Subject: Arms for handling crates in chilled food stores

Hello,

We are the joint purchasing body for the chilled stores that supply public hospitals and schools. For our next tender we need a six-axis industrial arm on its own stand, with a gripper for crates. Lifting crates by hand is wearing our people out. Our members would take 800 a year.

The crates are 600 x 400 mm and weigh up to 20 kg full. A powered conveyor runs each one out over its end. The arm sets it on a plain shelf, close beside its neighbours and flush with the edge, and then reads its label. Conveyors and shelves lie 1.0 to 1.5 m above the floor, with edges up to 2.4 m from the middle of the stand, in any direction. We need six crates a minute over two shifts, and taught positions that repeat within 0.5 mm.

Members will also hang their own tools on the arm. It must carry 50 kg, tool included, on a flange to ISO 9409-1-80-6-M8.

A crate must stay held if air or power fails, even in full swing. If the controls fail, the swivel, shoulder and elbow must not run past their range.

The stores are at 2 to 8 °C and damp, and floor cleaning splashes. The foot must fit a floor area of 750 x 750 mm, and the whole machine must stay under 1,000 kg for our floors. The control cabinet is a separate lot. It gives 200 V three-phase, 4.5 kW, and there is air at 6 bar.

We expect bidders to have a general machine shop with sheet-metal work, welding, plastics and finishing, and suppliers for forgings, mouldings, extrusions, gears, castings, springs, electronics and drives.

Regards,
Technical purchasing

The designer's answer:

**What a crate at 2.4 m asks**

The axes are S swivel, L shoulder, U elbow, R roll, B bend and T twist. The worst load is a full crate held level, far ahead of the wrist. The worst swing is that crate at top swivel speed.

**A belt, because the shelves are plain and full**

A fork needs slots under the crate, and these shelves have none. Side clamps need 20 × 9.81 / (2 × 0.3) = 330 N a side just to hold a crate still, and gaps between neighbours for their jaws. So the crate rides on a belt, whose nose comes up to the shelf's edge and never enters.

The belt is 400 wide, on 56 mm rollers between two aluminium rails. Under a full crate it slides on its bed with 20 × 9.81 × 0.25 = 49 N of friction, and the motor roller gives 2.4 N m / 0.03 m = 80 N. The side walls stand 408 apart.

A gate shuts the nose. Open, it folds under the front roller; shut, its front face stands 8 ahead of the belt and pushes the crate's tail flush. The carrier stands off 150 while the gate swings. At full reach a crate presses on it with 20 × π² × 2.6 = 510 N. At the gate's top edge, 70 above its pivot, with the links pulling 23 from the pivot, each rod takes 780 N. Spring end locks in the two air cylinders hold 1,340 N each, without air.

**A stand that puts the shoulder at shelf height**

The wrist's centre is 181 above the belt and 816 behind its nose. It must therefore reach 1.58 m out, at 1.18 to 1.68 m above the floor. With the arm on the floor, the top shelf would be 1.84 m from the shoulder, and the links span 1.92 m: almost straight. A 600 mm pedestal puts the shoulder at 1.14 m and cuts this to 1.54 m. The lower arm is 870 long, and the forearm is 1,025 long and 210 above the elbow. Full reach is 145 + 870 + 1,046 = 2,061 mm.

**Torque, joint by joint**

The carrier is estimated at 27 kg, centred 0.35 m ahead of the flange. With a crate against the gate, the moment at the wrist is 9.81 × (20 × 0.52 + 27 × 0.35) = 195 N m. The links' masses below are also estimates.

- L, stretched level: 9.81 × (50 × 1.92 + 100 × 0.44 + 70 × 0.97 + 45 × 1.70) + 195 = 2,980 N m, against 3,100 rated.
- U: 9.81 × (50 × 1.05 + 30 × 0.7 + 15 × 1.05 + 70 × 0.1) + 195 = 1,140 N m, against 1,250.
- B, and R with the carrier turned sideways: 195 N m, against 245 and 260.
- S holds no weight. About 570 kg m² at full reach and 4,900 N m peak give 8.6 rad/s², so the drive could reach top speed in 0.37 s; on the cabinet's 4.5 kW it takes 0.97 s.
- T stands upright while the carrier is level, and only accelerates: 410 N m peak on about 11 kg m².

All six reducers are bought cycloidal units with their output bearings built in. L and U have their motors on the axis, at 141:1. The S motor stands 126 off its axis and drives through 30 and 96 teeth and 35:1. That is 112:1, or 3,360 rpm at 180°/s, and it leaves the middle free for cables.

**Three wrist motors at the elbow**

B and T motors at the wrist would add 11 × 9.81 × 1.05 = 113 N m at the elbow and use up its rating. All three wrist motors therefore sit at the elbow and drive through shafts inside each other: a short tube for R, a 32 mm tube for B and a 17 mm shaft for T. Mitre gears turn the corners, and three spur gears in the wrist's left cheek carry T past the bend axis.

The wheels have 58, 63 and 68 teeth from rear to front, so each pinion slides in past the wheels behind its own. The long shafts are located at the front, and their rear bearings float.

**Stops that leave the full turn**

A fixed block at S would take its own width out of the turn. A lever that swings 17° each way lets the turret's dog pass to just beyond ±180° before it lies on a buffer. At L and U a dog on the lower arm meets padded blocks 2° past each end. Peak torque there pushes with 7,800 / 0.1855 = 42 kN and 3,100 / 0.145 = 21 kN, carried by the friction of seven M12 and six M10 screws. Dowels back them up.

**Iron below, aluminium ahead**

At 800 a year, sand casting suits the hollow links: cores form the gear rooms and cable spaces, and only the seats are milled. It asks for draft and for openings that hold the cores. The base is grey iron. The turret and lower arm are ductile iron, because they take the shoulder's peak torque. From the elbow on, mass costs torque, so the castings are A356-T6.

The pedestal is welded from plate, with its top ground flat after welding. Brackets and carrier sheets are laser-cut. Spur gears are hobbed and case-hardened, without tooth grinding. In the S pair this leaves about 0.12 mm of backlash at a radius of 96, or 0.12 / 96 / 35 × 2,061 = 0.07 mm at full reach.

**Cables**

The harness lies in a loop in the base, which takes up the swivel, and rises through a tube of 64 bore. It then runs outside the lower arm in clamps. The tool's lines stay outside the forearm, where they are easily changed, with a 900 mm loop at the wrist for a full turn of T either way. Two cells behind the connector plate keep the encoders' counts.

**Building and service**

Pedestal, base, S reducer and turret go up first, then the lower arm and elbow. The forearm and wrist are built on a bench and bolted on whole, followed by the wheels, motor plate and wrist motors. The harness is threaded before its clamps shut. The L and U motors come out with their input gears. A pin and a key in reamed holes and slots set the axes' zeros.

**Check against the brief**

- 50 kg on the flange: to be tested. The static torques above allow it, if the load's centre lies within 0.4 m of the bend axis and 0.33 m of the twist axis, but with only 4% in hand at L on estimated masses, so the links must be weighed. Carrier and full crate are 47 kg. With a 3 kg hold-down over the crate their centre lies at (195 + 3 × 9.81 × 0.52) / (50 × 9.81) = 0.43 m: B and R still carry that, but U has only 8% in hand and L 3%.
- ISO 9409-1-80-6-M8: met, with six M8 on a circle of 80, a 50 bore 8 deep and an 8 mm pin hole.
- Edges at 2.4 m, 1.0 to 1.5 m high, all round: met. The wrist's centre lies at most 1.54 m from the shoulder, the links span 1.92 m, and S turns 180° each way.
- Crates from a powered conveyor to a plain shelf: to be tested. The belt loses grip as the crate's weight goes over to the shelf, and the gate must push the last part home. The carrier cannot fetch a crate back from a plain shelf.
- Six a minute: to be tested. With starts at full torque I estimate 8.3 s with the label read, and 9.3 s for a half turn. The slower starts that 4.5 kW allows add 0.3 s, so the strokes of the hold-down called for below must fit into the 10 − 9.3 − 0.3 = 0.4 s left. That the machine lasts at two shifts a day isn't shown: the life of reducers, gears, belt and cables has to be worked out from this cycle.
- Label reading, by a scanner on the carrier's left side: to be tested.
- 0.5 mm repeat: to be tested. The S gear pair takes 0.12 / 96 / 35 × 2,400 = 0.09 at the shelf's edge.
- Crate held without air or power: missed for a high crate and while the gate is open, to be tested otherwise. The end locks keep the gate shut, and the crate stays behind it if its centre of mass lies less than 58 + 196 × 300 / 510 = 173 mm above the belt. A higher one can tip over the gate at top swivel speed and full reach. On the last 150 to and from conveyor and shelf the gate is open: without power the bed's drag holds a crate only up to 49 / 20 = 2.5 m/s², and these strokes of 0.3 s take 4 × 0.15 / 0.3² = 6.7. Nothing holds the crate down, so the motors' brakes must hold the arm without stopping a rising carrier so hard that the crate jumps the gate. A spring-applied hold-down, lifted by air only while the belt runs, must therefore press on the crate; its force has to be worked out, and it must fit into the 3 kg left on the flange, once the carrier has been weighed. The model below has none of the changes this text calls for, and those to carrier, stops, base and turret must be drawn before it is released.
- No overrun if the controls fail: missed. The stops bear the drives' peak torque, but they begin 1 to 2° past the range, and the pad at L is then squeezed with 42,000 / (40 × 25) = 42 MPa and gives way further. A full-speed run-in crushes the pads, and failed controls cannot prevent one. Longer buffers must stop all three axes from top speed within their ranges; their stroke has to be worked out, and costs travel at L and U. At S the range must grow past the full turn to hold it; there the dog would slip past the lever's nose, so a block that slides on an arc must replace the lever. A crushed pad is renewed.
- Foot: met, 660 x 660 mm of 750 x 750. Mass: met, 872 kg of 1,000 by estimate.
- Cold, damp and splashes: to be tested, with the grease at 2 °C. The outer screws, washers and blocks that are only blackened or bare, as at the base's foot, the skirt, the stops, the forearm's root and the gate, would rust, and must get a zinc-flake coat.
- 4.5 kW: to be tested. The motors' ratings add up to 13.2 kW but do not peak together. At full torque the swivel's start at full reach alone would take 570 × π² / 2 / 0.37 = 7,600 W on average and 4,900 × π = 15,400 W as it reaches top speed. The controller therefore holds the swivel to 3,000 W, which leaves 1,500 W for losses and the other axes. Full torque then lasts to 3,000 / 4,900 = 0.61 rad/s, or 0.07 s, and the rest of the start takes 570 × (π² − 0.61²) / 2 / 3,000 = 0.90 s. Such a start covers 1.97 rad and loses 0.97 − 1.97 / π = 0.34 s against top speed, where full torque would lose 0.18 s. The two swings of a cycle thus take 0.3 s longer.

Weak spots remain. The T shaft's first whirl is near π/2 × 5,170 × 0.00425 / 0.858² = 47 Hz, or 2,810 rpm, and it runs at 2,160. At 77% of the whirl, its run-out and balance must be specified before release, or a bush added halfway along the B tube. The turret's rib behind the L motor works close to its fatigue limit by estimate, and needs a test. A crack there could bring the arm down, so the rib must be cast thicker, by an amount still to be worked out, at some cost in mass. On this pedestal and with this carrier, the controller must keep L and B short of their far ends.

design.py (build123d, millimetres) builds the pieces and their assembly, and ends with product, the parts list, where each made piece names the folder of its shop programs. Its other words: bodies: what moves as one, the first standing still; joins: how the copies of a body hold; joints: a tree, each at 0 in the pose drawn; stops: copies that meet at the end of a range; loops: pins that close a linkage; couples: gears, screws, belts and cables; followers: pushed along until they touch; order: each copy with the way it comes from, and how far; show: about six seconds of the product at work; stands: false if it is held, hung or bolted down; mounted: what a wall, door or bench holds; pushed: stays until it is moved on; carries: the load of its use; yearly: how many are made in a year; spec: the ratings, loads, sizes and flows of such a product; drives: what moves each axis; tools: tool points with their payload; harnesses: wires and cables with their ends, holds and runs, cut to length; tolerances: datums, sizes and fits that matter, by piece. Part 1 of 5:

FILE: design.py
"""Six-axis 50 kg industrial arm on a pedestal, with a belt carrier for crates.

Each link is drawn in a frame of its own: x forward, y to the robot's left, z up, with all axes at zero."""
import math
from collections import defaultdict
from functools import cache
from typing import NamedTuple

from build123d import *


# ---------------------------------------------------------------- axes and pose
PEDESTAL_H = 600
SHOULDER_X, SHOULDER_Z = 145, 540
LOWER_ARM = 870
ELBOW_RISE = 210
FOREARM = 1025
WRIST = 175
POSE = {"S": 29.5, "L": -12, "U": -35, "R": 0, "B": -64, "T": 0}
TRAVEL = {"S": (-180, 180), "L": (-90, 135), "U": (-80, 206), "R": (-360, 360), "B": (-125, 125), "T": (-360, 360)}

# ---------------------------------------------------------------- standards
X, Y, Z, ORIGIN = Vector(1, 0, 0), Vector(0, 1, 0), Vector(0, 0, 1), Vector(0, 0, 0)
CUT = Mode.SUBTRACT
PITCH = {3: 0.5, 4: 0.7, 5: 0.8, 6: 1, 8: 1.25, 10: 1.5, 12: 1.75, 16: 2, 20: 2.5}
TAP_DRILL = {3: 2.5, 4: 3.3, 5: 4.2, 6: 5, 8: 6.8, 10: 8.5, 12: 10.2, 16: 14, 20: 17.5}
CLEAR = {3: 3.4, 4: 4.5, 5: 5.5, 6: 6.6, 8: 9, 10: 11, 12: 13.5, 16: 17.5, 20: 22}
HEAD = {3: (5.5, 2.5), 4: (7, 3), 5: (8.5, 4), 6: (10, 5), 8: (13, 6), 10: (16, 8), 12: (18, 10), 16: (24, 14), 20: (30, 17)}  # ISO 4762: across, key
SUNK_HEAD = {3: (6.72, 2, 6.8), 4: (8.96, 2.5, 9)}  # ISO 10642: across, key, countersink
KEYS = {5: (5, 3, 2.3), 6: (6, 3.5, 2.8), 8: (5, 3.1, 2), 10: (8, 5, 3.3)}  # DIN 6885 by width: height, depth in shaft and in hub; 8 is the low form, for tubes
KEY_L, SHAFT_KEY, TUBE_KEY = 16, 5, 8  # under 70 MPa at the wrist's peak torques; tight (P9), but drawn size on size
CIRCLIPS = {25: (23.9, 1.3, 1.2, 4.4), 50: (47, 2.15, 2, 6.9)}  # DIN 471 by shaft: groove and its width, thickness, lug
BORE_CLIPS = {28: (29.4, 1.3, 1.2, 2.9), 32: (33.7, 1.3, 1.2, 3.2), 47: (49.5, 1.85, 1.75, 4.4), 65: (68, 2.65, 2.5, 5.8)}  # DIN 472 by bore, likewise
CORD, CORD_SQUEEZE = 3, 0.5  # O-rings on the reducers' pilots
KEY_RUN_OUT = 4  # left at the bottom of a blind bore
# Each gear room has a grease port to fill it by and one to let out. A taper plug (DIN 906) wedges in the thread, which ends inside the wall
PORT, PORT_PITCH, PORT_THREAD, PLUG_L = 8, 1, 10, 8
TOOLING_D = 6.8  # holes that the castings are held by in their fixtures
PRESS, PIN_PRESS = 0.01, 0.04  # interference at bearing rings (k5, N7), and of a pin in a casting
WARM_PRESS = 0.03  # of a large ring in aluminium: it is still tight at 60 C
DOWELS, DOWEL_PRESS = {6: "Dowel", 8: "Dowel 8", 12: "Dowel 12"}, 0.02
DOWEL_FLOAT = 1  # each way along its slot, where a pilot or another dowel centres the piece
DOWEL_PASSAGE = 0.5  # play of a stop's dowels in the reducer's flange, which its pilot alone centres
SLIP = 0.04  # of a keyed gear's bore over its size
CLOSE_PLAY, PILOT_PLAY, REDUCER_PLAY = 0.02, 0.04, 0.08
LEAD_IN, TOOTH_LEAD_IN, RING_LEAD_IN = 0.5, 1, 1.5  # a side; the last opens a bore 2 mm wider than its O-ring
EASE = 30  # degrees from the axis, of the lead-ins for seals and pressed rings
DRAFT = 1.2
CLAMP_W, CLAMP_RIM, CLAMP_WALL = 24, 7, 4.5
CLAMP_BORES = {"Large": 40, "Medium": 30, "Small": 20}
CLAMP_LINERS = {"Large": 31, "Medium": 24, "Small": 19}  # the bores of their rubber liners
ZERO_PLATE, ZERO_SCREWS = (24, 12, 3), [X * -7, X * 7]  # sighting plates, to bring an axis near its zero
# At zero, a gauge pin drops through two reamed holes at S, L, U and B, and a gauge key into two slots at R and T
GAUGE_PIN, GAUGE_DEPTH, GAUGE_KEY, GAUGE_KEY_DEPTH = 8, 8, 6, 3


class Holes(NamedTuple):
    """Like holes: their mouths, and the way these face."""
    way: Vector
    points: list
    d: float
    depth: float
    kind: str = "drill"  # drill and tap through pass the wall; tap and ream end in it; ream through; port
    sink: tuple = ()  # counterbore: diameter, depth


class Seat(NamedTuple):
    """A finished bore."""
    way: Vector
    at: Vector
    d: float
    depth: float
    lead_in: float = LEAD_IN
    groove: float = 0  # depth to the far side of a circlip's groove
    angle: float = 45  # of the lead-in


class DowelSlot(NamedTuple):
    """It holds a dowel across and leaves it free along."""
    way: Vector
    at: Vector
    along: Vector
    d: float
    depth: float

    @property
    def length(self):
        return self.d + 2 * DOWEL_FLOAT

    @property
    def floor(self):
        return self.at - self.way * self.depth


class Reducer(NamedTuple):
    """A cycloidal unit along z: its case seats on z = 0, its carrier's face lies at z = out."""
    ratio: int
    d: float
    flange: float
    body: float
    pilot: float
    top: float
    out: float
    carrier: float
    input: float
    case_screws: tuple  # size, circle, angles
    carrier_screws: tuple
    dowels: tuple = (6, ())  # size, and angles on the circle of the carrier's screws


class Motor(NamedTuple):
    """An AC servo along z: its flange seats on z = 0, its sockets face +x."""
    square: float
    flange: float
    stator: float
    body: float
    length: float
    pilot: float
    circle: float
    screw: int
    shaft: float
    reach: float
    key: float
    end_screw: int
    socket: float


class Gear(NamedTuple):
    module: float
    teeth: int
    width: float
    bore: float
    play: float = 0  # of the ground bore over its size
    key: int = 0


class Stop(NamedTuple):
    """A padded block under a reducer's case screws, dowelled through its flange into the casting; a dog on the lower arm meets it."""
    unit: Reducer
    middle: float  # angle on the case
    screws: int
    screw: str
    dowel: tuple  # diameter, length
    spread: float  # angle between the two dowels


class Sheet(NamedTuple):
    """Bent sheet: straight legs along x, with bends about y between them."""
    t: float
    legs: tuple
    angles: tuple
    radius: float


def spaced(count, first=0):
    return [first + 360 * k / count for k in range(count)]


def grouped(middles, count, step):
    return [middle + step * (k - (count - 1) / 2) for middle in middles for k in range(count)]


def frame(at, way, turn=0):
    """A place whose z points along way."""
    return Plane(at, x_dir=Y if abs(way.X) > 0.9 else X, z_dir=way).location * Rot(0, 0, turn)


def spot(place, *point):
    return (place * Pos(Vector(*point))).position


def heading(place, way):
    return spot(place, way) - place.position


def circle_of(place, across, angles, z=0):
    return [spot(place * Rot(0, 0, angle), across / 2, 0, z) for angle in angles]


def shifted(points, by):
    return [Vector(point) + by for point in points]


def leg_places(sheet):
    """Where each leg of a bent sheet starts: x along the leg, z from its underside."""
    places = [Location()]
    for leg, angle in zip(sheet.legs, sheet.angles):
        lift = sheet.t + sheet.radius
        places.append(places[-1] * Pos(leg, 0, lift) * Rot(0, -angle, 0) * Pos(0, 0, -lift))
    return places


def clamp_screws(place, size):
    return [spot(place, 0, side * (CLAMP_BORES[size] / 2 + CLAMP_RIM), 0) for side in (-1, 1)]


def gauge_hole(way, at, through=0):
    return Holes(way, [at], GAUGE_PIN, through or GAUGE_DEPTH, "ream through" if through else "ream")


def ring_seat(way, at, unit):
    """The bore for a reducer's pilot and its O-ring."""
    return Seat(way, at, unit.body, unit.pilot + 2, RING_LEAD_IN, angle=EASE)


def stop_dowels(stop, place):
    return circle_of(place, stop.unit.case_screws[1], grouped([stop.middle], 2, stop.spread))


def stop_dowel_holes(stop, seat):
    d, length = stop.dowel
    return Holes(-Y, stop_dowels(stop, seat), d - DOWEL_PRESS, length - stop.unit.flange - STOP_BLOCK_T, "ream")


def zero_holes(seats):
    return Holes(Y, [spot(seat, p) for seat in seats for p in ZERO_SCREWS], 4, 7, "tap")


# ---------------------------------------------------------------- drives
S_UNIT = Reducer(35, 340, 24, 284, 30, 50, 56, 260, 116, (12, 314, spaced(12, 15)), (16, 228, grouped((49, 205, 303), 3, 13)))
L_UNIT = Reducer(141, 325, 25, 284, 20, 66, 75, 245, 56, (12, 304, spaced(16, 11.25)), (12, 190, grouped(spaced(3, 90), 4, 18)))
U_UNIT = Reducer(141, 244, 18, 206, 15, 52, 60, 176, 40, (10, 226, spaced(12, 15)), (12, 130, grouped(spaced(3, 90), 3, 24)))
R_UNIT = Reducer(30, 152, 71, 118, 5, 72, 77, 112, 58, (8, 134, grouped(spaced(4, 45), 3, 20)), (8, 86, spaced(8, 22.5)))
B_UNIT = Reducer(40, 136, 13, 108, 4, 33, 39, 90, 44, (6, 122, spaced(8, 22.5)), (8, 68, spaced(6, 30)), (8, spaced(2)))
T_UNIT = Reducer(36, 124, 10, 100, 9, 26, 29, 84, 46, (5, 112, spaced(10, 18)), (6, 66, grouped(spaced(2, 15), 5, 30)), (6, [105]))
S_HOLLOW, S_SPIGOT, R_HOLLOW, R_SOCKET, T_REGISTER = 76, 8, 34, 46, (47, 4)
STOPS = {"L": Stop(L_UNIT, 213.75, 7, "M12x70", (12, 70), 67.5), "U": Stop(U_UNIT, 90, 6, "M10x60", (10, 60), 60)}  # between the arm and the rings
STOP_BLOCK_T = 25
INPUT_START, INPUT_GRIP = 15, {"L": 36, "U": 30}  # the input gears on the motors' shafts
S_MOTOR = Motor(180, 18, 92, 162, 200, 114.3, 200, 12, 35, 79, 10, 8, 40)
L_MOTOR = S_MOTOR._replace(stator=106, body=174, length=212)
U_MOTOR = Motor(130, 12, 90, 158, 200, 110, 145, 8, 22, 55, 6, 6, 23)
WRIST_MOTOR = Motor(100, 10, 115, 170, 205, 95, 115, 6, 16, 40, 5, 5, 17)
R_END_WALL, ACCESS_CAP = 4, (16, 4)  # caps shut the holes that the carrier's screws are reached by
B_SEAL, T_SEAL = (32, 42, 7), (17, 23, 3)  # lip seals on the long shafts: they keep the forearm dry, and the elbow's grease from the wrist's
# HK1612, at the far ends of the two long wrist pinions
NEEDLE_BEARING_BORE = 16  # shaft diameter, inside the needles
NEEDLE_BEARING_OD = 22  # outside diameter, once pressed in
NEEDLE_BEARING_L = 12  # width
NEEDLE_BEARING_NEEDLE = 2  # needle diameter
NEEDLE_BEARING_N = 22  # needles
NEEDLE_BEARING_WALL = 1.0  # cup wall
MOTOR_SPIGOT, SOCKET_H, ENCODER_D = 3, 16, 80
MOTOR_TURN = {"S": 180, "L": -105, "U": 180, "R": 90, "B": 90, "T": 0}  # where the sockets face
PLUG_TURN = {"S": 125, "L": 195, "U": 180, "R": 90, "B": 60, "T": 0}  # where the cables leave
PLUG_KNEE, PLUG_TAIL = 1.2, 1.45  # in socket diameters
CENTRE_GEAR, S_PINION = Gear(2, 96, 20, 84), Gear(2, 30, 22, S_MOTOR.shaft, key=S_MOTOR.key)
# The wheels grow toward the front, so that each pinion goes in past the wheels behind its own.
WHEELS = {"R": Gear(1.5, 68, 16, 48, SLIP, TUBE_KEY), "B": Gear(1.5, 63, 18, 30, SLIP, TUBE_KEY), "T": Gear(1.5, 58, 18, 15, SLIP, SHAFT_KEY)}
PAIR_TEETH = 88
WRIST_PINIONS = {axis: Gear(gear.module, PAIR_TEETH - gear.teeth, gear.width, WRIST_MOTOR.shaft, key=WRIST_MOTOR.key) for axis, gear in WHEELS.items()}
CHEEK_GEAR, IDLER_GEAR = Gear(1.5, 34, 16, 15, SLIP, SHAFT_KEY), Gear(1.5, 34, 16, 28, -PRESS)
B_MITRE, T_MITRE = Gear(2.5, 28, 11, 30, SLIP, TUBE_KEY), Gear(2, 20, 8, 15, SLIP, SHAFT_KEY)
B_MITRE_BACK, T_MITRE_BACK, MITRE_SEAT = 63, 34, 18  # mounting distances, and the length of their bores
SHIM_T, LARGE_SHIM_T = 2, 3  # between a hub and its bearing; those of the mitre gears are picked for their backlash
END_WASHER_T, END_GAP = 2, 0.5  # a shaft ends short of what its end screw clamps
BACKLASH = 0.03
BEARINGS = {"6002": (15, 32, 9), "6010": (50, 80, 16), "6806": (30, 42, 7), "6810": (50, 65, 7), "6902": (15, 28, 7), "6906": (30, 47, 9)}
WIDE = {size: width for size, (_, _, width) in BEARINGS.items()}
FLOAT = 1  # room behind a bearing that slides in its seat as the aluminium round it grows

# ---------------------------------------------------------------- pedestal and base
PEDESTAL_TOP, PEDESTAL_FOOT, PEDESTAL_WALL, PEDESTAL_NOSE = (510, 510, 49.6), (660, 660, 20), 16, 60  # the top is 50 mm plate, ground flat
WALL_H = PEDESTAL_H - PEDESTAL_TOP[2] - PEDESTAL_FOOT[2]
FOOT_T, DRUM_R, DRUM_TOP, DRUM_FLOOR = 30, 178, 205, 160
FOOT_CORNER = [(225, 180, 25), (172, 234, 30), (85, 234, 40), (60, 214, 40)]
BOX_BACK, BOX_FRONT, BOX_HALF, BOX_TOP = -342, -213, 149, 212
PLATE_T, PLATE_SIZE = 5, (290, 206)
# The turret's dog meets the lever's nose in the lever's own plane, and lays its flank flat on a buffer just past 180 degrees.
STOP_PIVOT, STOP_ARM, STOP_W, STOP_T, STOP_SWING = Vector(-316, 0, BOX_TOP + 2), 124, 30, 25, 17
STOP_JOURNAL, STOP_SHANK, STOP_BOSS = 28, 25, (48, 46)
STOP_EYE = Seat(Z, Z * STOP_T, STOP_JOURNAL, STOP_T + 0.5)
ABUTMENT, ABUTMENT_TOP = (-290, -230, 117), 240  # x from and to, outer face
SWING_PAD, SWING_PAD_AT = (44, 32, 26), 80  # a buffer inside each abutment
S_GAUGE = Vector(-228, 25)
TIE_BRIDGE = Vector(-185, 0, 38)
TUBE_D, TUBE_BORE, TUBE_H, TUBE_FLANGE = 70, 64, 166, (114, 6)
TUBE_SPIGOT, TUBE_GLAND = 8, (78, 2.4)  # the spigot centres the tube in its lip seal; an O-ring lies under the flange
TUBE_NOSE = (1.5, 6)  # a side, and long: this cone opens the lip as the turret comes down on two guide studs
S_SEAT = frame(Z * DRUM_TOP, Z)
PANEL = frame((BOX_BACK, 0, BOX_TOP / 2), -X, 180)  # seen from behind: x to the right, y up
MAIN_SOCKET, USER_SOCKET, AIR_INLET = Vector(50, -13), Vector(-98, -55), Vector(98, 52)
MAIN_TAIL, USER_TAIL, UNION_REACH, DATA_REACH, CONNECTOR_REACH = 122, 125, 26, 40, 75
EARTH_AT, EARTH_WASHER, EARTH_LUG = Vector(-45, -58), 0.5, 0.8
STUD_WASHER, STUD_LUG = 0.7, 1.2  # at the two earth studs in the base
BLANK_AT, BLANK_T, BOARD_AT = Vector(-78, 68), 2, Vector(-63, 10)
BOARD_SIZE, STANDOFF_H = (80, 64, 1.6), 10
CELLS, CELL_PEGS = [Vector(-29.5, 6), Vector(-29.5, -13)], [Vector(2.75, 6), Vector(49.25, -6)]  # plus pins of the AA holders
BOARD_SCREWS = [Vector(-30, -19), Vector(30, 19)]
PANEL_SCREWS = [Vector(134 * i, 93 * j) for i in (-1, 0, 1) for j in (-1, 0, 1) if i or j]
BLANK_SCREWS = [Vector(18 * i, 15 * j) for i in (-1, 1) for j in (-1, 1)]
MAIN_SCREWS = [Vector(47 * i, 44 * j) for i in (-1, 1) for j in (-1, 1)]
USER_SCREWS = [Vector(14 * i, 14 * j) for i in (-1, 1) for j in (-1, 1)]
BASE_BOLTS = [Vector(i * x, j * y) for x, y in ((110, 200), (190, 162)) for i in (-1, 1) for j in (-1, 1)]
BASE_DOWELS = [Vector(-178, side * 205) for side in (-1, 1)]
BASE_SEATS = [
    ring_seat(Z, Z * DRUM_TOP, S_UNIT),
    Seat(Z, Z * DRUM_FLOOR, *TUBE_GLAND, 0),
    Seat(Z, Z * (DRUM_FLOOR - TUBE_GLAND[1]), TUBE_D, TUBE_SPIGOT - 1, 0),
    Seat(Z, STOP_PIVOT, STOP_SHANK, STOP_BOSS[1] + 1),
]
BASE_HOLES = {
    "foot": Holes(Z, shifted(BASE_BOLTS, Z * FOOT_T), CLEAR[20], FOOT_T, sink=(40, 1)),
    "reducer": Holes(Z, circle_of(S_SEAT, *S_UNIT.case_screws[1:]), 12, 25, "tap"),
    "tube": Holes(Z, circle_of(Pos(0, 0, DRUM_FLOOR), 98, spaced(4, 45)), 8, 12, "tap"),
    "grease": Holes(-Y, [Vector(0, 4 - DRUM_R, DRUM_FLOOR + 7)], PORT, 37, "port"),
    "gauge": gauge_hole(Z, S_GAUGE + Z * BOX_TOP),
    "dowels": Holes(-Z, BASE_DOWELS, 12, FOOT_T, "ream through"),
    "earth": Holes(-X, [Vector(BOX_FRONT - 16, y, 170) for y in (-45, 45)], 6, 12, "tap"),
    "panel": Holes(-X, [spot(PANEL, p) for p in PANEL_SCREWS], 6, 9, "tap"),
}
PANEL_HOLES = {
    "blank": Holes(Z, shifted(BLANK_SCREWS, BLANK_AT + Z * PLATE_T), 4, PLATE_T, "tap through"),
    "main": Holes(Z, shifted(MAIN_SCREWS, MAIN_SOCKET + Z * PLATE_T), 5, PLATE_T, "tap through"),
    "board": Holes(Z, shifted(BOARD_SCREWS, BOARD_AT + Z * PLATE_T), CLEAR[3], PLATE_T),
    "earth": Holes(-Z, [EARTH_AT], 4, PLATE_T, "tap through"),
    "user": Holes(Z, shifted(USER_SCREWS, USER_SOCKET + Z * PLATE_T), 3, PLATE_T, "tap through"),
}
PEDESTAL_HOLES = [Holes(Z, shifted(points, Z * PEDESTAL_TOP[2]), *sizes) for points, *sizes in ((BASE_BOLTS, 20, 30, "tap"), (BASE_DOWELS, 12 - DOWEL_PRESS, 22, "ream"))]
TUBE_HOLES = Holes(Z, shifted(BASE_HOLES["tube"].points, Z * (TUBE_FLANGE[1] - DRUM_FLOOR)), CLEAR[8], TUBE_FLANGE[1])

# ---------------------------------------------------------------- turret
SKIRT_R, SKIRT_LOW, SKIRT_TOP, DECK = 222, 256, 286, 322
TAIL_LOW, TAIL_TOP = SKIRT_LOW + 3, SKIRT_TOP + 5
S_DOG, S_DOG_LOW = [(184, 17), (197, 17), (221, 9)], 220  # half its plan; it tapers outward, to lie flat on the swing stop at the buffer
L_GAUGE, U_GAUGE = Vector(-10, 0, 188), Vector(-34, 0, -143)  # from their axes
CENTRE_GEAR_Z, GEAR_ROOM_TOP = 280, 309
COLUMN_TOP, COLUMN_FLANGE = 466, 34
S_PINION_ANGLE = 118
S_BEARING = 118  # from the motor's flange to the bearing that carries the pinion; it is open, so that grease passes
COLUMN = spot(Rot(0, 0, S_PINION_ANGLE), (CENTRE_GEAR.teeth + S_PINION.teeth) * S_PINION.module / 2, 0, 0)
SHOULDER = Vector(SHOULDER_X, 0, SHOULDER_Z)
RING_R, RING_RIGHT, RING_LEFT, L_MOTOR_Y = 172, -25, 15, 45
SKIRT = [(0, SKIRT_LOW), (SKIRT_R, SKIRT_LOW), (SKIRT_R, SKIRT_TOP, 5), (192, SKIRT_TOP, 14)]  # radius, z, corner; from there a cone rises to the deck
WEB_RIGHT, WEB_T, WEB_ROOT_R = RING_RIGHT + 4, 50, 12  # between the deck and the L motor's pad
WEB_LEFT = WEB_RIGHT + WEB_T
CROSS_RIB = [(150, 412), (310, 412), (310, 428), (232, 428, 14), (210, 470), (150, 470)]  # x, z, corner; behind the L motor it rises into the motor's pad
DECK_POCKETS = [(28, 82), (160, 334)]  # from and to, in degrees; the deck is solid under web and column
SKIRT_FLAT, BLOCK_XS, BLOCK_Z, BLOCK_SIZE, BLOCK_PITCH = 206, (-76, 132), 291, (32, 66, 10), 40
S_MOTOR_SEAT = frame(COLUMN + Z * COLUMN_TOP, -Z, MOTOR_TURN["S"])
L_MOTOR_SEAT = frame(SHOULDER + Y * L_MOTOR_Y, -Y, MOTOR_TURN["L"])
L_SEAT = frame(SHOULDER + Y * RING_RIGHT, -Y)
DOG_SPOTS = circle_of(L_SEAT, L_UNIT.case_screws[1], (22.5, 45, 67.5, 112.5, 135), RING_RIGHT - RING_LEFT)  # for the dogs of optional limit switches
TURRET_ZERO = [frame((181, RING_LEFT + 4, SHOULDER_Z + 184), Y, 90)]
TURRET_SEATS = [
    Seat(-Z, Z * SKIRT_LOW, S_UNIT.carrier, DRUM_TOP + S_UNIT.out - SKIRT_LOW),
    Seat(-Z, Z * GEAR_ROOM_TOP, 90, 10, angle=EASE),
    Seat(Z, S_MOTOR_SEAT.position, S_MOTOR.pilot, MOTOR_SPIGOT + 1),
    ring_seat(-Y, L_SEAT.position, L_UNIT),
    Seat(Y, L_MOTOR_SEAT.position, L_MOTOR.pilot, MOTOR_SPIGOT + 1),
]
S_BEARING_SEAT = Seat(Z, COLUMN + Z * (COLUMN_TOP - S_BEARING + 4), BEARINGS["6010"][1], 26, 0)
TURRET_HOLES = {
    "carrier": Holes(Z, circle_of(Pos(0, 0, DECK), *S_UNIT.carrier_screws[1:]), CLEAR[16], DECK - DRUM_TOP - S_UNIT.out, sink=(28, 1.5)),
    "S motor": Holes(Z, circle_of(S_MOTOR_SEAT, S_MOTOR.circle, spaced(4, 45)), 12, 21, "tap"),
    "tray": Holes(Z, circle_of(Pos(0, 0, DECK), 300, (174, 228, 266)), 8, 15, "tap"),
    "reducer": Holes(-Y, circle_of(L_SEAT, *L_UNIT.case_screws[1:]), 12, 24, "tap"),
    "L motor": Holes(Y, circle_of(L_MOTOR_SEAT, L_MOTOR.circle, spaced(4, 45)), 12, 21, "tap"),
    "dogs": Holes(Y, DOG_SPOTS, 10, 12, "tap"),
    "ring": Holes(Y, DOG_SPOTS, TOOLING_D, RING_LEFT - RING_RIGHT),
    "blocks": Holes(Y, [Vector(x, SKIRT_FLAT, BLOCK_Z + k * BLOCK_PITCH / 2) for x in BLOCK_XS for k in (-1, 1)], 10, 18, "tap"),
    "skirt": Holes(Z, circle_of(Pos(0, 0, SKIRT_TOP), 418, (20, 35, 150, 215, 240, 270, 300, 325)), TOOLING_D, SKIRT_TOP - SKIRT_LOW),
    "lugs": Holes(Y, [SHOULDER + Vector(x, RING_LEFT + 4, L_GAUGE.Z) for x in (L_GAUGE.X, 54)], TOOLING_D, RING_LEFT - RING_RIGHT + 1),
    "web": Holes(Y, [Vector(x, WEB_LEFT, z) for x, z in ((85, 350), (200, 345))], TOOLING_D, WEB_T),
    "L grease": Holes(Y, [SHOULDER + Vector(30, RING_LEFT, 114)], PORT, 17, "port"),
    "grease": Holes(Y, [COLUMN + Vector(18, 74, 402)], 10, 44, "tap through"),
    "column": Holes(Y, [COLUMN + Vector(7, S_MOTOR.square / 2 + 1, COLUMN_TOP - 10)], 5, 10, "tap"),
    "zero": zero_holes(TURRET_ZERO),
    "stop": stop_dowel_holes(STOPS["L"], L_SEAT),
    "S gauge": gauge_hole(Z, S_GAUGE + Z * TAIL_TOP, TAIL_TOP - TAIL_LOW),
    "L gauge": gauge_hole(Y, SHOULDER + L_GAUGE + Y * (RING_LEFT + 4), RING_LEFT - RING_RIGHT + 1),
}
CENTRE_GEAR_HOLES = Holes(Z, circle_of(Pos(0, 0, CENTRE_GEAR.width), 101, spaced(6)), CLEAR[6], CENTRE_GEAR.width)
S_INPUT_HOLES = Holes(Z, shifted(CENTRE_GEAR_HOLES.points, Z * (CENTRE_GEAR_Z - DRUM_TOP - CENTRE_GEAR.width)), 6, 14, "tap")
TRAY_T = 6
TRAY_CLAMP_SEATS = [Pos(-212, -240, TRAY_T) * Rot(0, 0, -48), Pos(10, -318, TRAY_T)]
TRAY_HOLES = Holes(Z, [p for place in TRAY_CLAMP_SEATS for p in clamp_screws(place, "Medium")], 6, TRAY_T, "tap through")
STAND, STAND_W = Sheet(6, (88, 32), (90,), 6), 72
STAND_SEAT = Rot(0, 0, 200) * Pos(164, 0, TRAY_T) * Rot(0, -90, 0)
STAND_CLAMP_SEAT = leg_places(STAND)[1] * Pos(STAND.legs[1] / 2, 0, 0) * Rot(180, 0, 0)
STAND_HOLES = Holes(X, clamp_screws(STAND_CLAMP_SEAT, "Large"), 6, STAND.t, "tap through")
GUARD, GUARD_H = Sheet(2, (12, 12), (130,), 46), 160
GUARD_HOLES = [Holes(heading(place, -Z), [spot(place, 0, y) for y in (96, 140)], CLEAR[5], GUARD.t) for place in leg_places(GUARD._replace(angles=(75,)))[1:]]

# ---------------------------------------------------------------- lower arm
ARM_PARTING, ARM_WALL = -205, 17
ARM_ROWS = [  # height, half width, inner face, outer face
    (40, 118, -104, -232), (240, 103, -104, -240), (460, 92, -160, -284), (660, 89, -156, -272), (840, 92, -142, -234)]
SHOULDER_HUB = (140, -95, -240, 116)  # radius, inner face, outer face, radius of the recess
ELBOW_HUB = (101, -125, -238, 81)
HUB_SEAT, HUB_FLOOR, HUB_RECESS_D, HUB_RECESS = 5, 25, 96, 12
WINDOW_D, WINDOW_ZS = 78, (312, 596)
ARM_LUGS, LUG_TIP = [(-1, 215), (-1, 700), (1, 765)], 121  # side, height
ARM_CLAMPS, ARM_CLAMP_Y = (330, 620), -288
ARM_ZERO = [frame((78, -96, 222), Y, 90), frame((-8, -126, 726), Y)]
U_RING_R, U_RING_RIGHT, U_RING_LEFT, U_MOTOR_Y = 126, -70, -40, -20
U_SEAT = frame(Y * U_RING_RIGHT, -Y)
ARM_CLAMP_SEATS = [frame((0, ARM_CLAMP_Y, z), -Y, 90) for z in ARM_CLAMPS]
ARM_SEATS = [Seat(Y, Y * SHOULDER_HUB[1], L_UNIT.carrier, HUB_SEAT), Seat(Y, Vector(0, ELBOW_HUB[1], LOWER_ARM), U_UNIT.carrier, HUB_SEAT)]
ARM_HOLES = {
    **{name: Holes(-Y, circle_of(frame(seat.at, -Y), *unit.carrier_screws[1:], HUB_SEAT + HUB_FLOOR), CLEAR[12], HUB_FLOOR, sink=(20, 1))
       for name, seat, unit in zip(("shoulder", "elbow"), ARM_SEATS, (L_UNIT, U_UNIT))},
    **{name: Holes(-Y, circle_of(frame(seat.at, -Y), 50, spaced(3), HUB_SEAT + HUB_FLOOR), PORT, HUB_SEAT + HUB_FLOOR - HUB_RECESS, "port")
       for name, seat in zip(("L grease", "U grease"), ARM_SEATS)},
    "clamps": Holes(-Y, [p for place in ARM_CLAMP_SEATS for p in clamp_screws(place, "Medium")], 6, 13, "tap"),
    "low mark": Holes(Y, [Vector(x, -96, z) for x in (46, 62) for z in (202, 228)], 5, 8, "tap"),
    "high mark": Holes(Y, [Vector(x, -134, z) for x in (16, 33) for z in (672, 700)], 5, 8, "tap"),
    **{name: Holes(X * way, [Vector(way * LUG_TIP, ARM_PARTING + y, z) for side, z in ARM_LUGS if side == way for y in (-26, 26)], 8, 16, "tap")
       for name, way in (("lugs", -1), ("front lug", 1))},
    "zero": zero_holes(ARM_ZERO),
    "L gauge": gauge_hole(Y, L_GAUGE + Y * (ARM_ROWS[1][2] + 1)),
    "U gauge": gauge_hole(Y, U_GAUGE + Vector(0, ARM_ZERO[1].position.Y, LOWER_ARM)),
}
# The dog meets the pad 2 degrees past each end of the range. The screws alone hold the drive's peak torque, 42 kN at L and 21 kN at U;
# with its dowels a block bears 190 and 120 kN. A run-in at speed, past the controller's limits, crushes the pad, which is then renewed.
STOP_PAD, DOG, OVERRUN = (40, STOP_BLOCK_T, 32), (40, 40), 2
DOG_R = {axis: stop.unit.d / 2 + 3 + DOG[0] / 2 for axis, stop in STOPS.items()}
DOG_TURN = {axis: stop.middle + 180 + sum(TRAVEL[axis]) / 2 for axis, stop in STOPS.items()}
DOG_SEATS = {axis: Pos(0, 0, z) * Rot(0, -DOG_TURN[axis], 0) for axis, z in (("L", 0), ("U", LOWER_ARM))}
DOG_TIP = {axis: ring - STOPS[axis].unit.flange + 2 for axis, ring in (("L", RING_RIGHT), ("U", U_RING_RIGHT))}
DOG_REACH = {axis: 180 - (TRAVEL[axis][1] - TRAVEL[axis][0]) / 2 - OVERRUN for axis in STOPS}  # from the block's middle
PAD_SEATS = {axis: [Rot(0, 0, side * DOG_REACH[axis]) * frame((DOG_R[axis], -side * (DOG[1] / 2 + STOP_PAD[2]), STOP_BLOCK_T / 2), Y * side) for side in (-1, 1)]
             for axis in STOPS}
STOP_BLOCK_DOWELS = {axis: Holes(Z, stop_dowels(stop, Pos(0, 0, STOP_BLOCK_T) * Rot(0, 0, -stop.middle)), stop.dowel[0], STOP_BLOCK_T, "ream through")
                     for axis, stop in STOPS.items()}
STOP_BLOCK_HOLES = {axis: Holes(Z, circle_of(Pos(0, 0, STOP_BLOCK_T), circle, grouped([0], stop.screws, 360 / len(angles))), CLEAR[size], STOP_BLOCK_T)
                    for axis, stop in STOPS.items() for size, circle, angles in [stop.unit.case_screws]}

# ---------------------------------------------------------------- elbow housing
ROLL = Z * ELBOW_RISE
MOTOR_PLATE_X, GEARBOX_X, GEARBOX_WALL_X, NOSE_X, NOSE_R = 104, 120, 202, 322, 77
PLATE_BOSS_X, R_HUB_END, R_BEARING_X = 132, 208, 213
T_BEARING_X, R_SHOULDER_X = PLATE_BOSS_X - WIDE["6002"], R_BEARING_X + WIDE["6810"]
WHEEL_X = {"T": PLATE_BOSS_X + SHIM_T, "B": 161, "R": 182}  # the rear face of each spur pair
MOTOR_ANGLE = {"R": 142, "B": 38, "T": -72}
WRIST_CENTRES = PAIR_TEETH * WHEELS["R"].module / 2
GEARBOX = [(112, 104, 22), (-112, 104, 22), (-112, -22, 22), (-36, -72, 20), (-32, -124, 14), (80, -124, 22), (112, -30, 40)]  # y, z about the roll axis
GEAR_ROOM = [(84, 76, 22), (-84, 76, 22), (-84, -6, 22), (-20, -58, 20), (-10, -100, 12), (58, -100, 18), (84, -20, 30)]
NECK_ROWS = [(-84, 56, 90, -66, -36, 10), (48, 68, 190, -67, 44, 20), (76, 121, 210, -68, 60, 26), (180, 124, 258, -69, 70, 30)]  # z, x from and to, y from and to, corner
NECK_CORE = [(16, 102, 144, -32, 4, 10), (76, 146, 192, -46, 40, 16), (116, 156, 210, -48, 46, 20), (184, 156, 198, -48, 46, 20)]  # likewise; it keeps clear of the motor plate's screws
NECK_LAND_Y, NECK_WEB_TOP = U_MOTOR_Y - 4, U_RING_R - 2
BRACKET_Y, GUIDE_Y = 118, -92
U_MOTOR_SEAT = frame(Y * U_MOTOR_Y, -Y, MOTOR_TURN["U"])
WRIST_MOTOR_SEATS = {axis: frame(circle_of(frame(ROLL + X * MOTOR_PLATE_X, X), 2 * WRIST_CENTRES, [angle])[0], X, MOTOR_TURN[axis])
                     for axis, angle in MOTOR_ANGLE.items()}
ELBOW_CLAMP_SEAT = Pos(150, -50, ELBOW_RISE + 108)
ELBOW_ZERO = [frame((6, U_RING_LEFT + 8, -122), Y), frame((302, 84, ELBOW_RISE), Y)]
FOREARM_ROOT, ROOT_T = 395, 20
R_SEAT = frame(X * FOREARM_ROOT, -X)
NEEDLE_SEATS = {axis: WRIST_MOTOR_SEATS[axis] * Pos(0, 0, GEARBOX_WALL_X - MOTOR_PLATE_X) for axis in "RB"}
ELBOW_SEATS = [
    ring_seat(-Y, U_SEAT.position, U_UNIT),
    Seat(Y, U_MOTOR_SEAT.position, U_MOTOR.pilot, MOTOR_SPIGOT + 1),
    Seat(X, ROLL + X * NOSE_X, R_UNIT.carrier, NOSE_X - FOREARM_ROOT + R_UNIT.out),
    Seat(X, ROLL + X * R_SHOULDER_X, 65 - WARM_PRESS, WIDE["6810"], angle=EASE),
    *[Seat(-X, place.position, NEEDLE_BEARING_OD - WARM_PRESS, NEEDLE_BEARING_L + 2, angle=EASE) for place in NEEDLE_SEATS.values()],
]
R_GAUGE, R_GAUGE_L = frame((NOSE_X + 1, GAUGE_KEY_DEPTH - R_UNIT.d / 2, 0), -Y), 32  # across the seam between nose and drum
ELBOW_HOLES = {
    "reducer": Holes(-Y, circle_of(U_SEAT, *U_UNIT.case_screws[1:]), 10, 20, "tap"),
    "U motor": Holes(Y, circle_of(U_MOTOR_SEAT, U_MOTOR.circle, spaced(4, 45)), 8, 16, "tap"),
    "dogs": Holes(Y, circle_of(U_SEAT, 226, (150, 180, 210, 240), U_RING_RIGHT - U_RING_LEFT), 8, 10, "tap"),
    "carrier": Holes(X, circle_of(Pos(ROLL) * R_SEAT, *R_UNIT.carrier_screws[1:], R_UNIT.out), 8, 22, "tap through"),
    "passages": Holes(-X, circle_of(Pos(ROLL) * R_SEAT, R_UNIT.carrier_screws[1], R_UNIT.carrier_screws[2][::2], FOREARM_ROOT - GEARBOX_WALL_X),
                      TOOLING_D, R_SHOULDER_X - GEARBOX_WALL_X),
    "plate": Holes(-X, [ROLL + Vector(GEARBOX_X, y, z) for y, z in ((-28, 93), (28, 93), (-101, 15), (101, 15), (-58, -44), (92, -44), (-4, -113), (45, -113))], 6, 15, "tap"),
    "dowels": Holes(-X, [ROLL + Vector(GEARBOX_X, y, 48) for y in (-98, 98)], 6 - DOWEL_PRESS, 13, "ream"),
    "U grease": Holes(Y, [Vector(0, U_RING_LEFT + 5, -89)], PORT, 17, "port"),
    "stop": stop_dowel_holes(STOPS["U"], U_SEAT),
    "gauge": gauge_hole(Y, U_GAUGE + Y * (U_RING_LEFT + 8), U_RING_LEFT - U_RING_RIGHT + 5),
    "zero": zero_holes(ELBOW_ZERO),
    "horn": Holes(Y, [Vector(x, U_RING_LEFT + 8, z) for x, z in ((33, -127), (41, -126), (40, -136))], 4, 7, "tap"),
    "boss": Holes(Y, [ROLL + Vector(247, 78, 56)], 8, 14, "tap"),
    "bracket": Holes(Y, [ROLL + Vector(x, BRACKET_Y, -8) for x in (136, 178)], 8, 16, "tap"),
    "clamp": Holes(Z, clamp_screws(ELBOW_CLAMP_SEAT, "Medium"), 6, 13, "tap"),
    "guide": Holes(-Y, [ROLL + Vector(x, GUIDE_Y, -14) for x in (238, 274)], 8, 14, "tap"),
    "grease": Holes(Y, [ROLL + Vector(157, BRACKET_Y, 30)], 10, 36, "tap through"),
}
MOTOR_PLATE_SEATS = [
    *[Seat(-X, place.position, WRIST_MOTOR.pilot, MOTOR_SPIGOT + 1) for place in WRIST_MOTOR_SEATS.values()],
    Seat(X, ROLL + X * PLATE_BOSS_X, 32, WIDE["6002"] + FLOAT),
    Seat(X, ROLL + X * (T_BEARING_X - FLOAT), 26, END_WASHER_T, 0),
]
MOTOR_PLATE_HOLES = {
    "rim": Holes(-X, shifted(ELBOW_HOLES["plate"].points, X * (MOTOR_PLATE_X - GEARBOX_X)), CLEAR[6], GEARBOX_X - MOTOR_PLATE_X, sink=(11, 8)),
    "dowel": Holes(X, ELBOW_HOLES["dowels"].points[:1], 6, 8, "ream"),
    "grease": Holes(-X, [ROLL + Vector(MOTOR_PLATE_X, -42, -26)], PORT, GEARBOX_X - MOTOR_PLATE_X, "port"),
    **{axis: Holes(-X, circle_of(place, WRIST_MOTOR.circle, spaced(4, 45)), 6, 11.5, "tap") for axis, place in WRIST_MOTOR_SEATS.items()},
}
MOTOR_PLATE_SLOT = DowelSlot(X, ELBOW_HOLES["dowels"].points[1], Y, 6, 8)  # toward the other dowel
END_SCREW_ROOM = Holes(X, [ROLL + X * (T_BEARING_X - FLOAT - END_WASHER_T)], 11, 5, sink=(11, 5))
BRACKET, BRACKET_FRONT = Sheet(4, (97, 60), (90,), 4), 198
GUIDE, GUIDE_W = Sheet(6, (31, 254), (78,), 10), 64
BRACKET_SEAT = frame((BRACKET_FRONT, BRACKET_Y, 0), Y, 180)
SPARE_BULKHEAD, AIR_BULKHEAD, DATA_BULKHEAD, CABLE_BULKHEAD = (Vector(BRACKET.legs[0] + BRACKET.radius, y, 38) for y in (200, 228, 258, 296))
BRACKET_TIES, BRACKET_FINGER = [Vector(26, 142), Vector(80, 345)], Vector(-105, 285)
GUIDE_SEAT = frame((256, GUIDE_Y, ELBOW_RISE - 2), -Y, -90)
GUIDE_CLAMP_SEATS = [leg_places(GUIDE)[1] * Pos(x, 0, GUIDE.t) for x in (238, 124)]
GUIDE_HOLES = Holes(heading(GUIDE_CLAMP_SEATS[0], Z), [p for place in GUIDE_CLAMP_SEATS for p in clamp_screws(place, "Medium")], 6, GUIDE.t, "tap through")
S_TEETH = COLUMN_TOP - CENTRE_GEAR_Z - S_PINION.width + 1
PINIONS = {  # teeth, motor, the sleeve's steps from the motor's flange to the teeth, counterbore
    "S": (S_PINION, S_MOTOR, [(49, 30, S_BEARING - 7), (50 + PRESS, S_BEARING - 7, S_BEARING + WIDE["6010"]), (54, S_BEARING + WIDE["6010"], S_TEETH)], (15, 10)),
    **{axis: (WRIST_PINIONS[axis], WRIST_MOTOR, [(26, 18, x - MOTOR_PLATE_X)], () if axis == "T" else (10, 5)) for axis, x in WHEEL_X.items()},
}
JOURNAL = (GEARBOX_WALL_X - MOTOR_PLATE_X - 2, GEARBOX_WALL_X - MOTOR_PLATE_X + END_GAP + NEEDLE_BEARING_L)
PINION_NOSES = {axis: [(20, WHEEL_X[axis] + WHEELS[axis].width - MOTOR_PLATE_X, JOURNAL[0]), (NEEDLE_BEARING_BORE - PRESS, *JOURNAL)] for axis in NEEDLE_SEATS}

# ---------------------------------------------------------------- forearm and wrist
CENTRE = X * FOREARM
TUBE_ROOT_R, TUBE_END_R, FOREARM_WALL = 57, 50, 12
BARREL_R, BARREL_RIGHT, BARREL_LEFT, BARREL_ROOM_R = 68, -56, 48, 44
BARREL_CAP, BARREL_CAP_X = (52, 8), 61  # sunk within the barrel's round, so that the wrist clears all of it by 6
ROOT_RIM, ROOT_WASHER = R_UNIT.d / 2 - 0.5, (16, 8.4, 1.6)
LAND_CUTTER, LAND_PATH = (50, 6), 83.5  # a disc cutter mills a land for the washers between each two ribs, as deep as they are thick
TRUNNION_D, TRUNNION_END = 45 + WARM_PRESS, 68
SEAL_SLEEVE, CHEEK_SEAL = (50 + PRESS, 45, 20.5), (50, 62, 7)  # a hardened ring on the trunnion carries the lip seal and the bearing
FOREARM_PADS, FOREARM_PAD_Z = (624, 833), 68
B_SEAT = frame(Y * BARREL_RIGHT, -Y)
# Each shaft is located by one bearing between shoulder and circlip: the long ones at the front, the short ones at the cheek.
MITRE_BEARING, B_BEARING, SIDE_BEARING_Y = T_MITRE_BACK + SHIM_T, B_MITRE_BACK + LARGE_SHIM_T, 55  # from the mitre gears' apex
MITRE_SHOULDER, B_SHOULDER, SIDE_CLIP_Y = MITRE_BEARING + WIDE["6902"], B_BEARING + WIDE["6906"], SIDE_BEARING_Y + WIDE["6002"]
CHEEK_HUB_Y, CHEEK_GEAR_Y, CHEEK_BEARING_Y = SIDE_CLIP_Y + SHIM_T, 74, 59.5
CHEEK_GEAR_TOP = CHEEK_GEAR_Y + CHEEK_GEAR.width
B_MITRE_SEAT = Seat(-Z, ORIGIN, 28 - PRESS, MITRE_SHOULDER, groove=MITRE_BEARING, angle=EASE)  # of the centre shaft's bearing


def side_seats(at, top):
    return [Seat(Y, at + Y * top, 32 - PRESS, top - SIDE_BEARING_Y, groove=top - SIDE_CLIP_Y, angle=EASE),
            Seat(Y, at + Y * SIDE_BEARING_Y, 28 - PRESS, SIDE_BEARING_Y - T_MITRE_BACK, angle=EASE)]


FOREARM_CLAMP_SEATS = [Pos(x, 0, FOREARM_PAD_Z) for x in FOREARM_PADS]
FOREARM_SEATS = [
    Seat(-X, X * FOREARM_ROOT, R_UNIT.body, R_UNIT.pilot + 2),
    Seat(X, CENTRE + X * BARREL_R, BARREL_CAP[0] + 4, BARREL_R - BARREL_CAP_X, 0),
    Seat(X, CENTRE + X * BARREL_CAP_X, *BARREL_CAP, angle=EASE),
    Seat(X, CENTRE + X * (BARREL_CAP_X - BARREL_CAP[1]), 50, BARREL_CAP_X - BARREL_CAP[1] + B_BEARING - 6, 0),
    Seat(X, CENTRE - X * (B_BEARING - 6), 47 - 2 * PRESS, WIDE["6906"] + 6, groove=6, angle=EASE),
    Seat(X, CENTRE - X * B_SHOULDER, B_SEAL[1], B_SEAL[2] + 2, angle=EASE),
    Seat(-Y, CENTRE + Y * BARREL_RIGHT, B_UNIT.body, B_UNIT.pilot + 1),
    *side_seats(CENTRE, TRUNNION_END),
]

FOREARM_HOLES = {
    "root": Holes(-X, circle_of(R_SEAT, *R_UNIT.case_screws[1:]), CLEAR[8], ROOT_T),
    "reducer": Holes(-Y, circle_of(Pos(CENTRE) * B_SEAT, *B_UNIT.case_screws[1:]), 6, 14, "tap"),
    "clamps": Holes(Z, [p for place in FOREARM_CLAMP_SEATS for p in clamp_screws(place, "Small")], 6, 13, "tap"),
}
BARREL_PORTS = [Holes(Z * side, [CENTRE + Vector(0, -15, side * BARREL_R)], PORT, BARREL_R - BARREL_ROOM_R + 1, "port") for side in (-1, 1)]
# The reducer's pilot centres the forearm, one dowel in a radial slot sets its angle, and the screws' friction carries the torque
ROOT_SLOT = DowelSlot(-X, Vector(FOREARM_ROOT, 0, R_UNIT.case_screws[1] / 2), Z, 8, 11)
R_CASE_DOWEL = Holes(-Z, [spot(R_SEAT.inverse(), ROOT_SLOT.at)], ROOT_SLOT.d - DOWEL_PRESS, 14, "ream")
R_CASE_PORT = Holes(-X, [Vector(-R_UNIT.d / 2, 0, R_END_WALL + 3)], PORT, (R_UNIT.d - R_UNIT.carrier) / 2 + 1, "port")
R_CASE_SEAT = Seat(-Z, -Z * R_UNIT.pilot, B_SEAL[1], B_SEAL[2] + END_GAP, angle=EASE)
R_CASE_CAPS = [Seat(-Z, p, *ACCESS_CAP, angle=EASE) for p in circle_of(Location(), *R_UNIT.carrier_screws[1:], -R_UNIT.pilot)]
CHEEK_IN, CHEEK_FLOOR, CHEEK_OUT, COVER_OUT = 50, 72, 84, 114
ROUND_CHEEK_IN, ROUND_CHEEK_OUT = -92, -116
IDLER_X = CHEEK_GEAR.module * CHEEK_GEAR.teeth
SIDE_X, NECK_X, NECK_R = 2 * IDLER_X, 134, 62
CHEEK = [(-50, -24), (-30, -46), (120, -46), (140, -24), (140, 24), (120, 46), (-30, 46), (-50, 24)]
CHEEK_ROOM = [(-36, -35), (131, -29), (131, 29), (-36, 35)]
T_SEAT = frame(X * NECK_X, X)
B_GAUGE = X * (B_UNIT.case_screws[1] / 2)
WRIST_SEATS = [
    Seat(Y, Y * CHEEK_FLOOR, 65 - WARM_PRESS, CHEEK_FLOOR - CHEEK_BEARING_Y, groove=CHEEK_FLOOR - CHEEK_BEARING_Y - WIDE["6810"], angle=EASE),
    Seat(Y, Y * CHEEK_BEARING_Y, CHEEK_SEAL[1], CHEEK_SEAL[2] + END_GAP, angle=EASE),
    *side_seats(X * SIDE_X, CHEEK_FLOOR),
    Seat(X, X * NECK_X, T_UNIT.body, T_UNIT.pilot + 1),
]
WRIST_HOLES = {
    "reducer": Holes(X, circle_of(T_SEAT, *T_UNIT.case_screws[1:]), 5, 12, "tap"),
    "cover": Holes(Y, [Vector(x, CHEEK_OUT, side * z) for x, z in ((-27, 38), (48, 39), (116, 38)) for side in (-1, 1)], 5, 12, "tap"),
    "idler": Holes(Y, [Vector(IDLER_X, CHEEK_FLOOR, 0)], 12, CHEEK_FLOOR - CHEEK_IN, "ream through"),
    "cheek": Holes(-Y, [Vector(x, ROUND_CHEEK_IN, side * z) for x, z in ((82, 28), (100, 12)) for side in (-1, 1)], 8, 18, "tap"),
    "dowels": Holes(-Y, [Vector(98, ROUND_CHEEK_IN, side * 32) for side in (-1, 1)], 8 - DOWEL_PRESS, 14, "ream"),
}
CHEEK_PORTS = [Holes(Z * side, [Vector(20, 77, side * 46)], PORT, 14, "port") for side in (-1, 1)]
NECK_PORTS = [Holes(way, [X * 114 + way * NECK_R], PORT, 40, "port") for way in (heading(Rot(angle, 0, 0), Z) for angle in (158, 22))]  # radial, beside the scoops
ROUND_CHEEK_SEATS = [Seat(Y, Y * ROUND_CHEEK_IN, B_UNIT.carrier, 3)]
ROUND_CHEEK_HOLES = {
    name: Holes(-Y, [Vector(p.X, ROUND_CHEEK_OUT, p.Z) for p in points], CLEAR[8], ROUND_CHEEK_IN - ROUND_CHEEK_OUT, sink=(15, 9))
    for name, points in (("carrier", circle_of(B_SEAT, *B_UNIT.carrier_screws[1:])), ("bridge", WRIST_HOLES["cheek"].points))}
ROUND_CHEEK_DOWEL = Holes(Y, WRIST_HOLES["dowels"].points[:1], 8, 11, "ream")
# The slots lie in line with each pair of dowels, so that both of a pair take torque
BRIDGE_SLOT = DowelSlot(Y, WRIST_HOLES["dowels"].points[1], Z, ROUND_CHEEK_DOWEL.d, ROUND_CHEEK_DOWEL.depth)
ROUND_CHEEK_SLOTS = [BRIDGE_SLOT, *(BRIDGE_SLOT._replace(at=p, along=X) for p in circle_of(B_SEAT, B_UNIT.carrier_screws[1], B_UNIT.dowels[1], B_UNIT.out))]
ROUND_CHEEK_GAUGE = gauge_hole(Y, B_GAUGE + Y * ROUND_CHEEK_IN, ROUND_CHEEK_IN - ROUND_CHEEK_OUT)
COVER_HOLES = {"rim": Holes(Y, shifted(WRIST_HOLES["cover"].points, Y * (COVER_OUT - CHEEK_OUT)), CLEAR[5], COVER_OUT - CHEEK_OUT, sink=(10, 20))}
FLANGE_D, FLANGE_CIRCLE, FLANGE_BORE, FLANGE_RECESS = 100, 80, 50, 8  # ISO 9409-1-80-6-M8
FLANGE_T = WRIST - NECK_X - T_UNIT.out
T_GAUGE, T_GAUGE_L = frame((0, FLANGE_D / 2 - GAUGE_KEY_DEPTH, 2), Y, 90), 28  # across the seam between flange and reducer
FLANGE_HOLES = {
    "carrier": Holes(Z, circle_of(Pos(0, 0, FLANGE_T), *T_UNIT.carrier_screws[1:]), CLEAR[6], FLANGE_T, sink=(11, 6.5)),
    "tool": Holes(Z, circle_of(Pos(0, 0, FLANGE_T), FLANGE_CIRCLE, spaced(6)), 8, FLANGE_T, "tap through"),
    "pin": Holes(Z, circle_of(Pos(0, 0, FLANGE_T), FLANGE_CIRCLE, [30]), 8, FLANGE_T, "ream through"),
}
FLANGE_SLOT = DowelSlot(Z, *circle_of(Pos(0, 0, FLANGE_T), T_UNIT.carrier_screws[1], T_UNIT.dowels[1]), Y, T_UNIT.dowels[0], FLANGE_T)
R_TUBE, R_TUBE_STUB = (WHEEL_X["R"], 360), 37  # from, to along the forearm
LOCK_NUT = (45, 30, 7, 1.5)  # KM6: across, thread, height, pitch
B_TUBE = (WHEEL_X["B"] - LOCK_NUT[2] - 1, FOREARM - B_MITRE_BACK + MITRE_SEAT - END_GAP)
B_RELIEF = (27.7, WHEEL_X["B"] - 1.5, WHEEL_X["B"] + 1)  # behind the lock nut's thread
T_SHAFT = (T_BEARING_X + END_GAP, FOREARM - T_MITRE_BACK + MITRE_SEAT)
SIDE_SHAFT = (T_MITRE_BACK - MITRE_SEAT, CHEEK_GEAR_TOP - END_GAP)
KEYWAYS = {  # the middle of each, the shaft's diameter there, and the key's width
    "R tube": [(R_HUB_END - 8.5, WHEELS["R"].bore, TUBE_KEY), (R_TUBE[1] - 12, R_SOCKET, TUBE_KEY)],
    "B tube": [(B_RELIEF[2] + 8.5, 30, TUBE_KEY), (B_TUBE[1] - 9, 30, TUBE_KEY)],
    "T shaft": [(WHEEL_X["T"] + 9, 15, SHAFT_KEY), (T_SHAFT[1] - 9, 15, SHAFT_KEY)],
    "Side shaft": [(SIDE_SHAFT[0] + 9, 15, SHAFT_KEY), ((CHEEK_HUB_Y + CHEEK_GEAR_TOP) / 2, 15, SHAFT_KEY)],
}
GROOVES = {  # floor diameter, from, to
    "B tube": [B_RELIEF],
    "Stop pivot": [(CIRCLIPS[STOP_SHANK][0], STOP_BOSS[1] + 1, STOP_BOSS[1] + 1 + CIRCLIPS[STOP_SHANK][1])],
    "S pinion": [(CIRCLIPS[50][0], S_BEARING - CIRCLIPS[50][1], S_BEARING)],
}
SEAL_LANDS = {  # plunge ground to h11, likewise; the lips go on over a fitting sleeve
    "B tube": [(B_SEAL[0] - 0.1, x - 16, x) for x in (FOREARM_ROOT + 8, FOREARM - B_SHOULDER)],
    "T shaft": [(T_SEAL[0] - 0.1, B_TUBE[0] - 1, B_TUBE[0] + 9)],
}
END_HOLES = {name: Holes(way, [Z * z], 5, 15, "tap") for name, way, z in (("T shaft", -Z, T_SHAFT[0]), ("Side shaft", Z, SIDE_SHAFT[1]), ("Idler pin", Z, SIDE_SHAFT[1]))}

# ---------------------------------------------------------------- belt carrier: origin on the flange, z toward the wrist
ADAPTER = (-70, 70, 85, 20)  # back, front, half width, thickness
GUSSET_T, BACK_WALL_X, BACK_WALL_T = 15, 186, 3
CRATE_W, CRATE_KG = 400, 20
RAIL_BACK, RAIL_FRONT, RAIL_IN, RAIL_T, RAIL_LOW, RAIL_TOP = 70, 805, CRATE_W / 2 + 10, 20, -66, -6
RAIL_MID = (RAIL_LOW + RAIL_TOP) / 2
ROLLER_XS, ROLLER_D, BELT_T, BELT_HALF = (126, 786), 56, 2, CRATE_W / 2  # the belt's nose stands out beyond the rails
V_GUIDE = (6, 4, 4)  # K6 profile inside the belt: foot, crest, height. It runs in the rollers' grooves and between the halves of the bed
DRIVE_AXLE, AXLE_FLATS, NOSE_AXLE, NOSE_SPIGOT = 20, 14, 17, 14
AXLE_END_PLAY = 1  # of a roller's shoulders between the rails, so that the drive roller slides in its slots
AXLE_SLOT, JACK_X, JACK, JACK_SCREW_L = (108, 152), 168, (16, 44, 16), 55  # two jack screws push the drive roller back, to tension and track the belt
BAR_XS, BAR, BED_T, BED_GAP, BED_PITCH = (250, 696), 25, 5, 12, 120
BED_W, BED_Y = BELT_HALF - 2 - BED_GAP / 2, (BELT_HALF - 2 + BED_GAP / 2) / 2
BAR_Z = RAIL_MID + ROLLER_D / 2 - 0.5 - BED_T - BAR / 2
GATE, GATE_ZS, GATE_BEND_X = Sheet(5, (10, 2 * RAIL_IN + 25, 10), (90, 90), 8), (6, 52), RAIL_FRONT + 6
# The stroke swings the gate 109 degrees, down round the nose roller and back under it. All of it then lies 8 or more behind the belt's nose.
NOSE = Vector(ROLLER_XS[1], 0, RAIL_MID)
GATE_PIVOT, GATE_PIN, RAIL_NOTCH = Vector(756, 0, -18), Vector(721, 0, 7), (790, -50)
CYLINDER_AT, CYLINDER_D, CYLINDER_L, STROKE, ROD_EYE = Vector(245, RAIL_IN + 37.5, 32), 72, 135, 70, 62
CYLINDER_FOOT, CYLINDER_FOOT_W = Sheet(5, (46, 51), (90,), 8), 75
SIDE_WALL, SIDE_WALL_X, SIDE_WALL_L = Sheet(3, (20, 82), (90,), 3), 525, 430
FLARE, FLARE_W = Sheet(3, (4, 20), (20,), 3), 38  # leads the crate in; both ends have one, so that one piece serves both sides
FLARE_SEATS = [Pos(8 + FLARE_W / 2, side * SIDE_WALL_L / 2) * Rot(0, 0, 90 * side) for side in (-1, 1)]  # on the upright leg
SIDE_WALL_SCREWS = [60 * k for k in range(-3, 4)]
SCANNER_SCREWS, SCANNER_Z = [75 * k for k in range(-2, 3)], 70
LINK_T, SHOULDER_L, SHOULDER_THREAD = 5, 6, 12
ADAPTER_SCREWS, GUSSET_SCREWS, WALL_SCREWS = (-50, 0, 50), (-20, -50), (15, 70)
TOOL_ON_FLANGE = Rot(0, -90, 0)
FLANGE_IN_TOOL = TOOL_ON_FLANGE.inverse() * frame(-X * FLANGE_T, X)
ADAPTER_HOLES = {
    "flange": Holes(Z, [spot(FLANGE_IN_TOOL, p) for p in FLANGE_HOLES["tool"].points], CLEAR[8], ADAPTER[3]),
    "pin": Holes(Z, [spot(FLANGE_IN_TOOL, p) for p in FLANGE_HOLES["pin"].points], 8 - DOWEL_PRESS, 15, "ream"),
    **{name: Holes(Y * side, [Vector(x, side * ADAPTER[2], -ADAPTER[3] / 2) for x in ADAPTER_SCREWS], 8, 18, "tap") for name, side in (("left", 1), ("right", -1))},
}
GUSSET_HOLES = [Holes(Z, [Vector(x, -ADAPTER[3] / 2, GUSSET_T) for x in ADAPTER_SCREWS], CLEAR[8], GUSSET_T),
                Holes(X, [Vector(RAIL_BACK, z, GUSSET_T / 2) for z in GUSSET_SCREWS], 8, 14, "tap"),
                Holes(X, [Vector(BACK_WALL_X, z, GUSSET_T / 2) for z in WALL_SCREWS], 6, 12, "tap")]
BEAM_X = RAIL_BACK + RAIL_T / 2
TOOL_CLAMP_SEAT = frame((RAIL_BACK, 166, RAIL_MID + 10), -X, 90)
BEAM_HOLES = {
    "clamp": Holes(-X, clamp_screws(TOOL_CLAMP_SEAT, "Small"), 6, 13, "tap"),
    "gussets": Holes(X, [Vector(RAIL_BACK + RAIL_T, side * (ADAPTER[2] + GUSSET_T / 2), z) for side in (-1, 1) for z in GUSSET_SCREWS], CLEAR[8], RAIL_T, sink=(15, 7)),
    "shelf": Holes(-Z, [Vector(BEAM_X, y, RAIL_LOW) for y in (-160, 0, 160)], 6, 12, "tap"),
    **{name: Holes(Y * side, [Vector(BEAM_X, side * RAIL_IN, RAIL_MID + z) for z in (-9, 9)], 8, 18, "tap") for name, side in (("left", 1), ("right", -1))},
}
BEAM_DOWELS = [Holes(Y * side, [Vector(BEAM_X, side * RAIL_IN, RAIL_MID + z) for z in (-22, 22)], 6 - DOWEL_PRESS, 10, "ream") for side in (1, -1)]  # they carry the rails' moment
